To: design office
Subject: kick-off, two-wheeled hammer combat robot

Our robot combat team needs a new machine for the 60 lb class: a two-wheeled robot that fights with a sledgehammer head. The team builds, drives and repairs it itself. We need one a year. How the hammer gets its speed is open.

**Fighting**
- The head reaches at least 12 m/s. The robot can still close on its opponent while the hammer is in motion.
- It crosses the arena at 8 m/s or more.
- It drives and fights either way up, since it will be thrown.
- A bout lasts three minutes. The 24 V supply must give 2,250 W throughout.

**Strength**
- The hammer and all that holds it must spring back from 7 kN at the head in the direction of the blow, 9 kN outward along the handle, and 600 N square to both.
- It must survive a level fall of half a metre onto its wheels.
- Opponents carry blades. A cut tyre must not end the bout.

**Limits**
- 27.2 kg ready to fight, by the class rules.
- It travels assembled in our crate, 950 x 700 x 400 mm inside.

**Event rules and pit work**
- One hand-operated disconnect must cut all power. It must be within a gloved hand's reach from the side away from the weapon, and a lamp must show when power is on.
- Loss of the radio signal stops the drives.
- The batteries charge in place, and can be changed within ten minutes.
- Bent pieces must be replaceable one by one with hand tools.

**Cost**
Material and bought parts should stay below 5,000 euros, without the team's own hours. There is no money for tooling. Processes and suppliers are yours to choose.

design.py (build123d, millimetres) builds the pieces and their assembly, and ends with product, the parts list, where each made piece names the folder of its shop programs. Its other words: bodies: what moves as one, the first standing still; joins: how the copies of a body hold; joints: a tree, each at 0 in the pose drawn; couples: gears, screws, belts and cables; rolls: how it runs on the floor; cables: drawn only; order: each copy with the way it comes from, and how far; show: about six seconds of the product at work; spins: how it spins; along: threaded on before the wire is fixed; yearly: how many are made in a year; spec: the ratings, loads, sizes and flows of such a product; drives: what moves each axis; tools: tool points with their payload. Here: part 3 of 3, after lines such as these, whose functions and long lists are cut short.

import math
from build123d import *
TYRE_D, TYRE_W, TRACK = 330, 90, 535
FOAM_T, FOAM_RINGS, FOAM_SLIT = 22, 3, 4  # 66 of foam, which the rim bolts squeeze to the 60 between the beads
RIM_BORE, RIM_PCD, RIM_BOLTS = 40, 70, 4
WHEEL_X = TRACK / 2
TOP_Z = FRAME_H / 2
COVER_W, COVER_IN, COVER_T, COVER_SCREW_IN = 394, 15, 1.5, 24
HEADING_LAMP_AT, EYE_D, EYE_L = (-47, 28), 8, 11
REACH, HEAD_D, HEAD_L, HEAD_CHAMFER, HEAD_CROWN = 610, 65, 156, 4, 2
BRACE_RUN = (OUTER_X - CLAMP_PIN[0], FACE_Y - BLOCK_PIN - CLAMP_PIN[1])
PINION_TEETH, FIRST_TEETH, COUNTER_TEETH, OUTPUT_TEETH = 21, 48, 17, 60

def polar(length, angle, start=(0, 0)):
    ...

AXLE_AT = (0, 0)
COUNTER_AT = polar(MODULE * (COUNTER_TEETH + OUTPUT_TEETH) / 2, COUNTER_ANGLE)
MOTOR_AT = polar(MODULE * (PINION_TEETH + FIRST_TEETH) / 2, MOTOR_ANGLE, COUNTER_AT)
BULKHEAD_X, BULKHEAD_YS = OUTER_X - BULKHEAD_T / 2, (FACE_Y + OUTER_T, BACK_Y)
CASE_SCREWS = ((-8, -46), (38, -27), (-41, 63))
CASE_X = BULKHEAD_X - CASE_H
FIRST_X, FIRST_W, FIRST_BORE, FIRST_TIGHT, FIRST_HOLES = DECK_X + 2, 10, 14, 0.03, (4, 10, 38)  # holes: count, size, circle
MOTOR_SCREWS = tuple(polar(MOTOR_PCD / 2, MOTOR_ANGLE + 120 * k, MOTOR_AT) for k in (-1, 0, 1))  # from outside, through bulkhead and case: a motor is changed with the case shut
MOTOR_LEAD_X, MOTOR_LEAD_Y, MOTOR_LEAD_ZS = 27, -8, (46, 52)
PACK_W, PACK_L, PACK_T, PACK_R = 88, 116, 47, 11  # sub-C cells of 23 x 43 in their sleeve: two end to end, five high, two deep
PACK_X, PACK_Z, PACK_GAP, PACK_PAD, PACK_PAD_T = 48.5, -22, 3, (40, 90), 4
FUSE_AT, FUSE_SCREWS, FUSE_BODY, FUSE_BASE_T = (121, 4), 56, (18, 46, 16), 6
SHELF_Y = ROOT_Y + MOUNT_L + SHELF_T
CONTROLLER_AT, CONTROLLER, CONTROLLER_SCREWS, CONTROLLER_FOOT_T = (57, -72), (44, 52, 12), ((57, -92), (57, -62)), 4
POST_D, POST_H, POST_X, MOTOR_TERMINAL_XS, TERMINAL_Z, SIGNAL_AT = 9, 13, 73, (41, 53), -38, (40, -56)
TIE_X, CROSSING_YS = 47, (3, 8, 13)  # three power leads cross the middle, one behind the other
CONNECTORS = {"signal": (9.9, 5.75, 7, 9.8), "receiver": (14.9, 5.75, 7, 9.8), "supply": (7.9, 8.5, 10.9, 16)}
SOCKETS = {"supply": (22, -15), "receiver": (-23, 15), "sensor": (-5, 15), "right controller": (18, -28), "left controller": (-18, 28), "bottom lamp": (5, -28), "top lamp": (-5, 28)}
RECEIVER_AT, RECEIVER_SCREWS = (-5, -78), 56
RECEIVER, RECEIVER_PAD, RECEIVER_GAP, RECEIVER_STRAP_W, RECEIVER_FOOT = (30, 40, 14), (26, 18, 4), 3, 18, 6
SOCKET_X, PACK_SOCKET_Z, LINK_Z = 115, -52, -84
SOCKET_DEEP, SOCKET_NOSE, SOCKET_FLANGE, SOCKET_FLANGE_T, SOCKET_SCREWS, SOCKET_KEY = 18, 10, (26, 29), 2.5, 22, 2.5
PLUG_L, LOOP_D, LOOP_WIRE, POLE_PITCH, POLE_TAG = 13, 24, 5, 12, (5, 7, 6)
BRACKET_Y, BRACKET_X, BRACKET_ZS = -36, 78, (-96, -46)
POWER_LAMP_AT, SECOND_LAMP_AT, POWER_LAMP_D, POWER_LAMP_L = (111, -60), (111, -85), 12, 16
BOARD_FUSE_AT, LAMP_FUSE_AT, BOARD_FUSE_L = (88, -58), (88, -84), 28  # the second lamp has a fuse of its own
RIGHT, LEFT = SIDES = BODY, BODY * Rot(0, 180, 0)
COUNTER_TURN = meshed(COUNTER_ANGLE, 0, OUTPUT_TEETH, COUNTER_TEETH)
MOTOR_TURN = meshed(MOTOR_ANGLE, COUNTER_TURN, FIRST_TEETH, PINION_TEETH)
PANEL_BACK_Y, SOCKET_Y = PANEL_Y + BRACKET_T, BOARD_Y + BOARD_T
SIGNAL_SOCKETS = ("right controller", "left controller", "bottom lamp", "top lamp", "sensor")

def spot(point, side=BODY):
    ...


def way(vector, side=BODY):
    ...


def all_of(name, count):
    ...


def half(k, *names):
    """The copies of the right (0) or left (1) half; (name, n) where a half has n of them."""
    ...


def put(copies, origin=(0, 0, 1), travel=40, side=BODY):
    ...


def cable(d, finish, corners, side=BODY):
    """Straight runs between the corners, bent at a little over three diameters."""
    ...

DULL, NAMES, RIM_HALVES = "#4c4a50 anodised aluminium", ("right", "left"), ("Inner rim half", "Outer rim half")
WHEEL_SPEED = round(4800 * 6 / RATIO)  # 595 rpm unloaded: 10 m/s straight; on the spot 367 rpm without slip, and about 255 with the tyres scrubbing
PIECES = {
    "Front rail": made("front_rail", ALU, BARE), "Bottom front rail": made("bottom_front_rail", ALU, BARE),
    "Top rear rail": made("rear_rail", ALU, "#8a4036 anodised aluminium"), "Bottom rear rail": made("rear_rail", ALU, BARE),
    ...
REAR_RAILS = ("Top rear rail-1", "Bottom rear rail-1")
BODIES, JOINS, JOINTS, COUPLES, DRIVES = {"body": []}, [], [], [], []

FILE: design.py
for k, (name, side) in enumerate(zip(NAMES, SIDES)):
    one = lambda piece: half(k, piece)[0]
    axle_rings, counter_rings = half(k, "Axle bearing inner ring", "Wheel bearing inner ring"), half(k, ("Counter bearing inner ring", 2))
    BODIES[f"{name} wheel"] = axle_rings + half(k, "Axle", "Output gear", "Output gear key", "Gear spacer", "Wheel spacer", "Hub", "Hub key", *RIM_HALVES, "Tyre", ("Tyre foam", FOAM_RINGS),
                                                ("Rim bolt", RIM_BOLTS), ("Rim nut", RIM_BOLTS), "Axle washer", "Axle nut")
    BODIES[f"{name} countershaft"] = counter_rings + half(k, "Countershaft", "First gear", "First gear key")
    BODIES[f"{name} rotor"] = half(k, "Armature", "Motor pinion", "Pinion key", "Pinion set screw")
    JOINS += [[ring, one("Axle"), "press"] for ring in axle_rings] + [[copy, one("Countershaft"), "press"] for copy in counter_rings + [one("First gear")]]
    JOINS += [[dowel, one("Gear case"), "press"] for dowel in half(k, ("Case dowel", 2))] + [[nut, REAR_RAILS[k], "press"] for nut in half(k, ("Rail nut", 2))]
    JOINS += [[nut, one("Battery tray"), "press"] for nut in half(k, ("Tray nut", 2))] + [[copy, "Shelf-1", "press"] for copy in half(k, ("Shelf nut", 2), ("Standoff", 2))]
    # Each bead is squeezed between foam and flange and bonded there: 14000 mm2 at 0.3 MPa hold 300 N m, against the drive's 27
    JOINS += [[one("Tyre"), rim, "glue"] for rim in half(k, *RIM_HALVES)]
    JOINS += [[one("Motor strap"), one("Motor"), "clamp"], [one("Pack plug"), one("Pack socket"), "press"]]
    JOINS += [[one("Power cable tie"), "Shelf-1", "glue"], [one("Battery pad"), one("Battery pack"), "glue"], [one("Receiver pad"), "Receiver-1", "glue"]]  # by their adhesive backs
    for joint, x, at in (("wheel", WHEEL_X, AXLE_AT), ("countershaft", FIRST_X, COUNTER_AT), ("rotor", CASE_X, MOTOR_AT)):
        JOINTS.append({"name": f"{name} {joint}", "type": "hinge", "on": "body", "moves": f"{name} {joint}", "at": spot((x, *at), side), "axis": [1, 0, 0]})
    COUPLES += [{"follows": f"{name} countershaft", "drive": f"{name} wheel", "ratio": -OUTPUT_TEETH / COUNTER_TEETH, "between": half(k, "Countershaft", "Output gear")},
                {"follows": f"{name} rotor", "drive": f"{name} countershaft", "ratio": -FIRST_TEETH / PINION_TEETH, "between": half(k, "Motor pinion", "First gear")}]
    # 0.047 N m an ampere and 90% through the gears: 16 N m at 47 A, 27 N m at the controller's 80 A. Three minutes at 47 A lose 220 W in 0.1 ohm,
    # and warm the winding by 140 K with no cooling at all, 110 K with its fan; class H bears 180 C
    DRIVES.append({"joint": f"{name} wheel", "by": half(k, "Motor", "Armature"), "rated": 16, "peak": 27, "speed": WHEEL_SPEED, "brake": False})
BOARD_SOCKETS, BOARD_PLUGS = ([*all_of(f"Signal {part}", len(SIGNAL_SOCKETS)), f"Receiver {part}-1", f"Supply {part}-1"] for part in ("socket", "plug"))
JOINS += [[socket, "Control board-1", "solder"] for socket in BOARD_SOCKETS] + [[plug, socket, "press"] for plug, socket in zip(BOARD_PLUGS, BOARD_SOCKETS)]
BODIES["link"] = ["Link plug-1"]
JOINTS.append({"name": "link", "type": "slide", "on": "body", "moves": "link", "at": spot((SOCKET_X, PANEL_BACK_Y, LINK_Z)), "axis": way((0, 1, 0)), "range": [0, 20],
               "comes_out": True, "holds_by": ["Link plug-1", "Link socket-1"]})

OUT, IN, FRONT, BACK, ABOVE, BELOW = (1, 0, 0), (-1, 0, 0), (0, -1, 0), (0, 1, 0), (0, 0, 1), (0, 0, -1)


def drive_steps(k):
    """One gearbox with its motor, axle and outer upright, built on the bench. It slides into the frame from the side."""
    side, label = SIDES[k], NAMES[k]
    step = lambda origin, travel, *names: put(half(k, *names), origin, travel, side)
    bearing = lambda kind, n, origin, travel=30: put([f"{kind} bearing {ring} ring-{n}" for ring in ("outer", "inner")], origin, travel, side)
    group = lambda name, origin, travel: put(f"@{label} {name}", origin, travel, side)
    radial = lambda turn, sign=1: (0, *polar(sign, turn))
    if k == 0:
        benched, screwed_on = [], [put("Lamp bracket-1", IN), put("Link bracket-1", IN)]
        mounted = [put("Pack socket-1", BACK), put(["Link socket-1", "Link plug-1"], BACK), put(all_of("Socket screw", 4), BACK),
                   put([*all_of("Power lamp", 2), "Board fuse-1", "Lamp fuse-1"], FRONT), put(all_of("Panel nut", 4), BACK, 28)]
    else:
        benched = [{"group": "padded receiver", "steps": [put("Receiver-1"), put("Receiver pad-1", OUT, 20, side), put("Receiver pad-2", IN, 20, side)]}]
        screwed_on = [put("@padded receiver", IN, 40, side), put("Receiver strap-1", IN, 40, side), put("Sensor bracket-1", IN, 40, side)]
        mounted = [put("Pack socket-2", BACK), put(["Socket screw-5", "Socket screw-6"], BACK), put("Beacon sensor-1", BACK), put("Sensor nut-1", FRONT, 10)]
    return [
        {"group": f"{label} motor", "steps": [step(OUT, 10, "Motor", "Armature"), step(IN, 20, "Motor strap"), step(radial(MOTOR_TURN), 15, "Pinion key"), step(OUT, 30, "Motor pinion"),
                                              step(radial(MOTOR_TURN - 90), 15, "Pinion set screw")]},
        {"group": f"{label} countershaft", "steps": [step(OUT, 10, "Countershaft"), step(radial(COUNTER_TURN), 15, "First gear key"), step(IN, 30, "First gear"), bearing("Counter", 2 * k + 1, IN)]},
        {"group": f"{label} axle", "steps": [step(OUT, 10, "Axle"), step(BACK, 15, "Output gear key"), bearing("Axle", k + 1, IN)]},
        *benched,
        {"group": f"{label} bulkhead", "steps": [step(OUT, 10, "Bulkhead"), *screwed_on, step(IN, 40, ("Web screw", 4)), step(OUT, 40, ("Web nut", 4)), *mounted]},
        # The shafts go into the open case one at a time; each outer bearing is pressed on with its shaft backed through the case's floor.
        {"group": f"{label} drive", "steps": [
            step(OUT, 10, "Gear case"), step(OUT, 20, ("Case dowel", 2)), group("axle", OUT, 60), group("countershaft", OUT, 60), step(OUT, 200, "Output gear"), step(OUT, 180, "Gear spacer"),
            bearing("Counter", 2 * k + 2, OUT), bearing("Wheel", k + 1, OUT, 150), group("bulkhead", OUT, 240), step(OUT, 30, ("Case screw", len(CASE_SCREWS))),
            step(OUT, 170, "Side pad"), step(OUT, 50, ("Pad screw", 4)), group("motor", IN, 40), step(OUT, 70, ("Motor screw", len(MOTOR_SCREWS))),
            *([put("Aerial mast-1", FRONT), put("Mast screw-1", FRONT)] if k else []), step(FRONT, 40, "Outer upright"), step(FRONT, 40, "Brace block"), step(FRONT, 60, ("Block screw", 2))]}]


def other_steps(k):
    """The pack in its tray, and the rear rail, wheel, brace and cover of one half, built on the bench."""
    side, label = SIDES[k], NAMES[k]
    step = lambda origin, travel, *names: put(half(k, *names), origin, travel, side)
    nuts, along, against = half(k, ("Brace lock nut", 2)), (*BRACE_RUN, 0), (-BRACE_RUN[0], -BRACE_RUN[1], 0)
    return [
        {"group": f"{label} tray", "steps": [step(BACK, 10, "Battery tray"), step(FRONT, 70, ("Tray nut", 2)), step(BACK, 70, "Battery pack"), step(BACK, 20, "Battery pad")]},
        {"group": f"{label} rear", "steps": [put(REAR_RAILS[k]), step(FRONT, 40, ("Rail nut", 2))]},
        {"group": f"{label} wheel", "steps": [step(OUT, 10, "Tyre"), *[put(ring, OUT, 100, side) for ring in half(k, ("Tyre foam", FOAM_RINGS))],
                                              *[put(rim, origin, 60, side) for rim, origin in zip(half(k, *RIM_HALVES), (IN, OUT))], step(IN, 70, "Hub"),
                                              step(OUT, 70, ("Rim bolt", RIM_BOLTS)), step(IN, 50, ("Rim nut", RIM_BOLTS))]},
        {"group": f"{label} inner end", "steps": [step(along, 10, "Male rod end"), put(nuts[0], along, 30, side)]},
        {"group": f"{label} rod", "steps": [step(along, 10, "Brace rod"), step(against, 30, "Tube lock nut"), put(nuts[1], along, 30, side), step(along, 30, "Female rod end")]},
        {"group": f"{label} brace", "steps": [step(along, 10, "Brace tube"), put(f"@{label} inner end", against, 30, side), put(f"@{label} rod", along, 30, side)]},
        {"group": f"{label} cover", "steps": [put(("Top cover-1", "Bottom cover-1")[k]), step(ABOVE, 20, "Heading lamp"), step(BELOW, 20, "Eye nut")]}]


def on_both_sides(origin, travel, *names):
    return [put(half(k, *names) if names[0][0] != "@" else f"@{NAMES[k]} {names[0][1:]}", origin, travel, side) for k, side in enumerate(SIDES)]


ORDER = [
    *drive_steps(0), *drive_steps(1), *other_steps(0), *other_steps(1),
    {"group": "face", "steps": [
        put("Central plate-1"), put("Root block-1", BACK, 90), put(all_of("Root block screw", 4), FRONT), put(all_of("Inner upright", 2), FRONT),
        put(["Inner rail bolt-2", "Inner rail bolt-5"], FRONT), put(["Plate nut-2", "Plate nut-5"], BACK), put(all_of("Stay spacer", 2), FRONT), put(["Front rail-1", "Bottom front rail-1"], FRONT, 50),
        put([f"Inner rail bolt-{n}" for n in (1, 3, 4, 6)] + all_of("Stay screw", 2), FRONT), put([f"Plate nut-{n}" for n in (1, 3, 4, 6)] + all_of("Stay nut", 2), BACK),
        put(all_of("Rubber mount", 4), BACK), put(all_of("Mount screw", 4), FRONT)]},
    {"group": "shelf", "steps": [put("Shelf-1"), put(all_of("Shelf nut", 4) + all_of("Standoff", 4), FRONT, 20), put(all_of("Speed controller", 2) + all_of("Power cable tie", 2), BACK),
                                put(all_of("Controller screw", 4), BACK)]},
    {"group": "board", "steps": [put("Control board-1"), put(BOARD_SOCKETS, BACK, 20)]},
    {"group": "batteries", "steps": [put("Rear cover-1"), put(all_of("Fuse", 2), FRONT), put(all_of("Fuse screw", 4), BACK), *on_both_sides(FRONT, 40, "@tray"),
                                     put(all_of("Battery bar", 2), BACK), put(all_of("Tray screw", 4), BACK)]},
    put("@face"), *on_both_sides(OUT, 220, "@drive"), put(all_of("Outer rail bolt", 4), FRONT),
    *on_both_sides(BACK, 90, "@rear"), put(all_of("Rear rail bolt", 4), BACK), *on_both_sides(ABOVE, 40, "Strap screw"),
    put(["End member-1", "End member-4"], OUT, 50), put(["End member-2", "End member-3"], IN, 50), *on_both_sides(ABOVE, 20, ("Corner screw", 4)),
    *on_both_sides(ABOVE, 30, "@cover"), *on_both_sides(ABOVE, 20, ("End screw", 6), ("Cover screw", 12)),
    # The frame stands, with its back open. Shelf, board, terminals and plugs are all reached straight from the rear; then the packs close it, on four bolts.
    put("@shelf", BACK, 110), put(all_of("Shelf screw", 4), BACK, 100), put("@board", BACK, 100), put(all_of("Board screw", 4), BACK, 100), put(BOARD_PLUGS, BACK, 100),
    put("@batteries", BACK, 70), put(all_of("Bar bolt", 4), BACK), put(all_of("Pack plug", 2), BACK, 60),
    {"group": "hammer", "steps": [
        put("Boom-1"), put("Head-1", FRONT, 120), put(all_of("Head keep", 2), ABOVE), put(all_of("Tapped keep", 2), BELOW), put(all_of("Head bolt", 2), ABOVE, 60)]},
    put("@hammer", FRONT, 70), put(all_of("Root bolt", 2), ABOVE, 60), put(all_of("Root nut", 2), BELOW),
    # The braces come first and their pins place the clamp on the boom; its own bolts are drawn up last.
    *on_both_sides((BRACE_RUN[1], -BRACE_RUN[0], 0), 50, "@brace"), put(all_of("Block pin bolt", 2), ABOVE, 50), *on_both_sides(ABOVE, 20, "Brace clamp"),
    put(all_of("Clamp pin bolt", 2), ABOVE, 50), put(all_of("Clamp bolt", 4), ABOVE), put(all_of("Clamp nut", 4), BELOW), put(all_of("Pin nut", 4), BELOW),
    *on_both_sides(OUT, 130, "Wheel spacer"), *on_both_sides(BACK, 15, "Hub key"), *on_both_sides(OUT, 100, "@wheel"), *on_both_sides(OUT, 50, "Axle washer"), *on_both_sides(OUT, 50, "Axle nut")]

# Supply rails
#   24 V (29 fresh off charge), 94 A with both motors at their rating, 160 A for the 2 s of a spin-up. Two packs in parallel, 6 Ah together, each -> its own 50 A fuse -> keyed plug and socket;
#     both sockets -> link -> both controllers; minus from each socket to its controller, and between the controllers. 4 mm2 silicone wire, and 6 mm2 to and from the link.
#     The packs are charged in place, each at its own plug, through the rear cover's notches. Pulling the link cuts both drives, the board and both lamps.
#     Each controller feeds its motor through two leads, 80 A peak, and brakes it; there are no other brakes and no encoders.
#   24 V, 0.06 A: 4 mm2 from the right controller's plus post to the 2 A board fuse, and from there in thin wire to the first power lamp and to the board's latching plug, the only one of its kind.
#   24 V, 0.02 A: 4 mm2 from the link to the 0.5 A lamp fuse, and from there in thin wire to the second power lamp, which stays lit if the board fuse blows.
#   5 V, 0.1 A: the board's 1 A regulator feeds the receiver, the beacon sensor and both heading lamps. 3.3 V, 20 mA: microcontroller and accelerometer.
#   Signals: receiver -> board (3 channels); beacon sensor -> board (a pulse a turn, as it looks rearward past the driver's beacon at the arena's side);
#     board -> each controller (pulses; none for 0.1 s stops the motor). The five 3-way sockets share one pin order and each has a series resistor, so a plug in the wrong one does no harm.
#   No cable crosses a joint. The leads of receiver, sensor, heading lamps and pulses hold two or more cores and are drawn as one; ring lugs are left out
MAIN, POWER, LEAD, CORE, AERIAL = 5, 4, 2.4, 1.8, 1.2
RED_WIRE, BLACK_WIRE = "#b02020 rubber", "black rubber"
PLUS_Y, MINUS_Y, PACKS_Y = CROSSING_YS
INNER_POLE_X, OUTER_POLE_X, POLE_Y = SOCKET_X - POLE_PITCH / 2, SOCKET_X + POLE_PITCH / 2, PANEL_BACK_Y - SOCKET_DEEP
PLUG_Y, PACK_SIDE_X, PACK_LEAD_Y, POST_R = PANEL_BACK_Y + SOCKET_FLANGE_T + PLUG_L, PACK_X + PACK_W / 2, 62, POST_D / 2
BETWEEN_Z, PLUS_X, PACKS_X, GAP_X = (PACK_SOCKET_Z + LINK_Z) / 2, 62, 88, 81  # where the power leads run, and the gap between them for thin ones
LOW_LANE_Y, HIGH_LANE_Y, RIM_LANE_Z = 9, 15.3, -106  # thin leads run in two lanes in front of the trays
LAMP_BACK_Y, FUSE_BACK_Y, RECEIVER_X = BRACKET_Y + POWER_LAMP_L, BRACKET_Y + BOARD_FUSE_L, BULKHEAD_X - RECEIVER_GAP - RECEIVER[2] / 2


def plugged(socket, kind, lane, shift=0):
    """The last run of a lead: along its lane, and forward into its plug. The place is that on the right half."""
    x, z = SOCKETS[socket]
    return [(abs(x) + shift, y, -abs(z)) for y in (lane, SOCKET_Y + CONNECTORS[kind][3])]


def crossing(*corners):
    """A lead from the right half to the same place on the left."""
    return [*corners, *[(-x, y, -z) for x, y, z in corners[::-1]]]


CABLES = [
    cable(MAIN, RED_WIRE, [(OUTER_POLE_X, y, z) for y, z in ((POLE_Y, PACK_SOCKET_Z), (0, PACK_SOCKET_Z), (0, LINK_Z), (POLE_Y, LINK_Z))]),  # right pack's socket to link
    cable(POWER, RED_WIRE, [(OUTER_POLE_X, PACKS_Y + 5, LINK_Z + POLE_TAG[1] / 2), *crossing((OUTER_POLE_X, PACKS_Y, BETWEEN_Z), (PACKS_X, PACKS_Y, BETWEEN_Z), (PACKS_X, PACKS_Y, 0)),
                            (-OUTER_POLE_X, PACKS_Y + 5, -PACK_SOCKET_Z + POLE_TAG[1] / 2)]),  # left pack's socket to link
    cable(MAIN, RED_WIRE, [(INNER_POLE_X, POLE_Y, LINK_Z), (INNER_POLE_X, 0, LINK_Z), (POST_X + POST_R, 0, LINK_Z)]),  # link to right controller
    cable(POWER, RED_WIRE, crossing((POST_X - 2, PLUS_Y, LINK_Z + 4), (PLUS_X, PLUS_Y, BETWEEN_Z + 4), (PLUS_X, PLUS_Y, 0))),  # plus between the controllers
    cable(POWER, BLACK_WIRE, crossing((POST_X, MINUS_Y, PACK_SOCKET_Z + POST_R), (POST_X, MINUS_Y, 0))),  # minus between the controllers
    cable(POWER, RED_WIRE, [(POST_X + 2, 7, LINK_Z + 4), (BOARD_FUSE_AT[0], 7, BOARD_FUSE_AT[1]), (BOARD_FUSE_AT[0], FUSE_BACK_Y, BOARD_FUSE_AT[1])]),  # plus to board fuse
    cable(CORE, RED_WIRE, [(BOARD_FUSE_AT[0] - 3, -11, BOARD_FUSE_AT[1] + 5), (GAP_X, -11, -24), (GAP_X, HIGH_LANE_Y, -24), *plugged("supply", "supply", HIGH_LANE_Y, 2)]),  # board plus
    cable(CORE, BLACK_WIRE, [(POST_X - 3, 7, PACK_SOCKET_Z + 3), (56, HIGH_LANE_Y, -36), *plugged("supply", "supply", HIGH_LANE_Y, -2)]),  # board minus
    cable(CORE, RED_WIRE, [(BOARD_FUSE_AT[0] + POWER_LAMP_D / 2, -12, BOARD_FUSE_AT[1]), *[(POWER_LAMP_AT[0] - 2, y, POWER_LAMP_AT[1]) for y in (-12, LAMP_BACK_Y)]]),  # lamp plus
    cable(CORE, BLACK_WIRE, [*[(POWER_LAMP_AT[0] + 2, y, POWER_LAMP_AT[1]) for y in (LAMP_BACK_Y, 4)], (INNER_POLE_X + 1, POLE_Y + 1, PACK_SOCKET_Z - POLE_TAG[1] / 2)]),  # lamp minus
    cable(POWER, RED_WIRE, [*[(INNER_POLE_X, PACKS_Y + 5, z) for z in (LINK_Z - POLE_TAG[1] / 2, RIM_LANE_Z)],
                            *[(LAMP_FUSE_AT[0], FUSE_BACK_Y - 2, z) for z in (RIM_LANE_Z, LAMP_FUSE_AT[1] - POWER_LAMP_D / 2)]]),  # link to lamp fuse
    cable(CORE, RED_WIRE, [(LAMP_FUSE_AT[0] + POWER_LAMP_D / 2, -12, LAMP_FUSE_AT[1]), *[(SECOND_LAMP_AT[0] - 2, y, SECOND_LAMP_AT[1]) for y in (-12, LAMP_BACK_Y)]]),  # second lamp's plus
    cable(CORE, BLACK_WIRE, [*[(SECOND_LAMP_AT[0] + 5, y, z) for y, z in ((LAMP_BACK_Y, SECOND_LAMP_AT[1]), (-11, SECOND_LAMP_AT[1]), (-11, -56), (8, -56))],
                             (INNER_POLE_X + POLE_TAG[0] / 2, POLE_Y + 2, PACK_SOCKET_Z + 1)]),  # second lamp's minus
    cable(LEAD, BLACK_WIRE, [(RECEIVER_X - RECEIVER[2] / 2, -10, -62), (GAP_X, -10, -62), (GAP_X, -10, -24), (GAP_X, HIGH_LANE_Y, -24), *plugged("receiver", "receiver", HIGH_LANE_Y)], LEFT),  # receiver
    cable(LEAD, BLACK_WIRE, [*[(SOCKET_X, y, LINK_Z) for y in (PANEL_BACK_Y - EYE_L, HIGH_LANE_Y)], (60, HIGH_LANE_Y, LINK_Z + 8), *plugged("sensor", "signal", HIGH_LANE_Y)], LEFT),  # beacon sensor
    cable(AERIAL, "white plastic", [*[(RECEIVER_X, y, -62) for y in (RECEIVER_AT[0] - RECEIVER[0] / 2, -30)], (106, -51, -52), (108.5, -50.7, -20), (98, -50.7, 54)], LEFT),  # aerial
]

for side in SIDES:
    CABLES += [
        cable(POWER, RED_WIRE, [(x, PACK_LEAD_Y, FUSE_AT[1] + 15) for x in (PACK_SIDE_X, FUSE_AT[0] - FUSE_BODY[0] / 2)], side),  # pack to fuse
        cable(POWER, RED_WIRE, [(FUSE_AT[0], PACK_LEAD_Y - 3, FUSE_AT[1] - FUSE_BODY[1] / 2), *[(OUTER_POLE_X, y, PACK_SOCKET_Z) for y in (PACK_LEAD_Y + 2, PLUG_Y)]], side),  # fuse to plug
        cable(POWER, BLACK_WIRE, [*[(x, PACK_LEAD_Y, FUSE_AT[1]) for x in (PACK_SIDE_X, PACK_SIDE_X + 13)], *[(INNER_POLE_X, y, PACK_SOCKET_Z) for y in (PACK_LEAD_Y + 2, PLUG_Y)]], side),  # pack's minus to plug
        cable(POWER, BLACK_WIRE, [(INNER_POLE_X, POLE_Y, PACK_SOCKET_Z), (INNER_POLE_X, 3, PACK_SOCKET_Z), (POST_X + POST_R, 3, PACK_SOCKET_Z)], side),  # socket's minus to controller
        *[cable(POWER, finish, [(x, MOTOR_LEAD_Y, TERMINAL_Z), (x, MOTOR_LEAD_Y, z), (MOTOR_LEAD_X, MOTOR_LEAD_Y, z)], side)
          for x, z, finish in zip(MOTOR_TERMINAL_XS, MOTOR_LEAD_ZS, (BLACK_WIRE, RED_WIRE))],  # controller to motor
        cable(LEAD, BLACK_WIRE, [*[(SIGNAL_AT[0], y, SIGNAL_AT[1]) for y in (SHELF_Y + CONTROLLER[2], LOW_LANE_Y)], *plugged("right controller", "signal", LOW_LANE_Y)], side),  # controller's pulses
        cable(LEAD, BLACK_WIRE, [*[(-HEADING_LAMP_AT[0], HEADING_LAMP_AT[1], z) for z in (EYE_L - TOP_Z - COVER_T, RIM_LANE_Z)], (SOCKETS["bottom lamp"][0], LOW_LANE_Y, RIM_LANE_Z),
                                 *plugged("bottom lamp", "signal", LOW_LANE_Y)], side)]  # heading lamp

RUN, TURNS = 600, 3
RUN_ANGLE, SPIN_ANGLE = round(math.degrees(RUN / (TYRE_D / 2))), round(360 * TURNS * TRACK / TYRE_D)

product = {
    "name": "Two-wheeled hammer combat robot",
    "yearly": 1,
    "pieces": PIECES,
    "bodies": BODIES,
    "joins": JOINS,
    "joints": JOINTS,
    "couples": COUPLES,
    "drives": DRIVES,
    "rolls": {"along": [0, -1, 0], "wheels": []},
    "spins": {"axis": [0, 0, 1], "at": [0, -106, 0]},
    # It carries nothing but its own head; 82% of its weight rests on the tyres, and 28 N m of the drives' 32 lifts the head.
    "tools": [{"on": "Head-1", "at": spot((0, -REACH, 0)), "payload_kg": 0}],
    "cables": CABLES,
    "order": ORDER,
    "show": [{"move": {"roll": RUN, "right wheel": RUN_ANGLE, "left wheel": RUN_ANGLE}, "seconds": 2},
             {"move": {"spin": 360 * TURNS, "right wheel": RUN_ANGLE - SPIN_ANGLE, "left wheel": RUN_ANGLE + SPIN_ANGLE}, "seconds": 4, "steady": True}],
    # A blow at 255 rpm on a robot of its own weight pushes the head aside with 7 kN; landing from a flip bends the boom with 600 N.
    "spec": {"grams": 27000, "volts": 24, "watts": 2250, "run_hours": 0.05,
             "loads": [*[{"on": "Head-1", "newtons": newtons, "way": way(toward), "at": spot((0, -REACH, 0))} for newtons, toward in ((9000, FRONT), (7000, OUT), (600, ABOVE))],
                       {"joint": "right wheel", "newton_metres": 27}, {"joint": "left wheel", "newton_metres": 27}]},
}
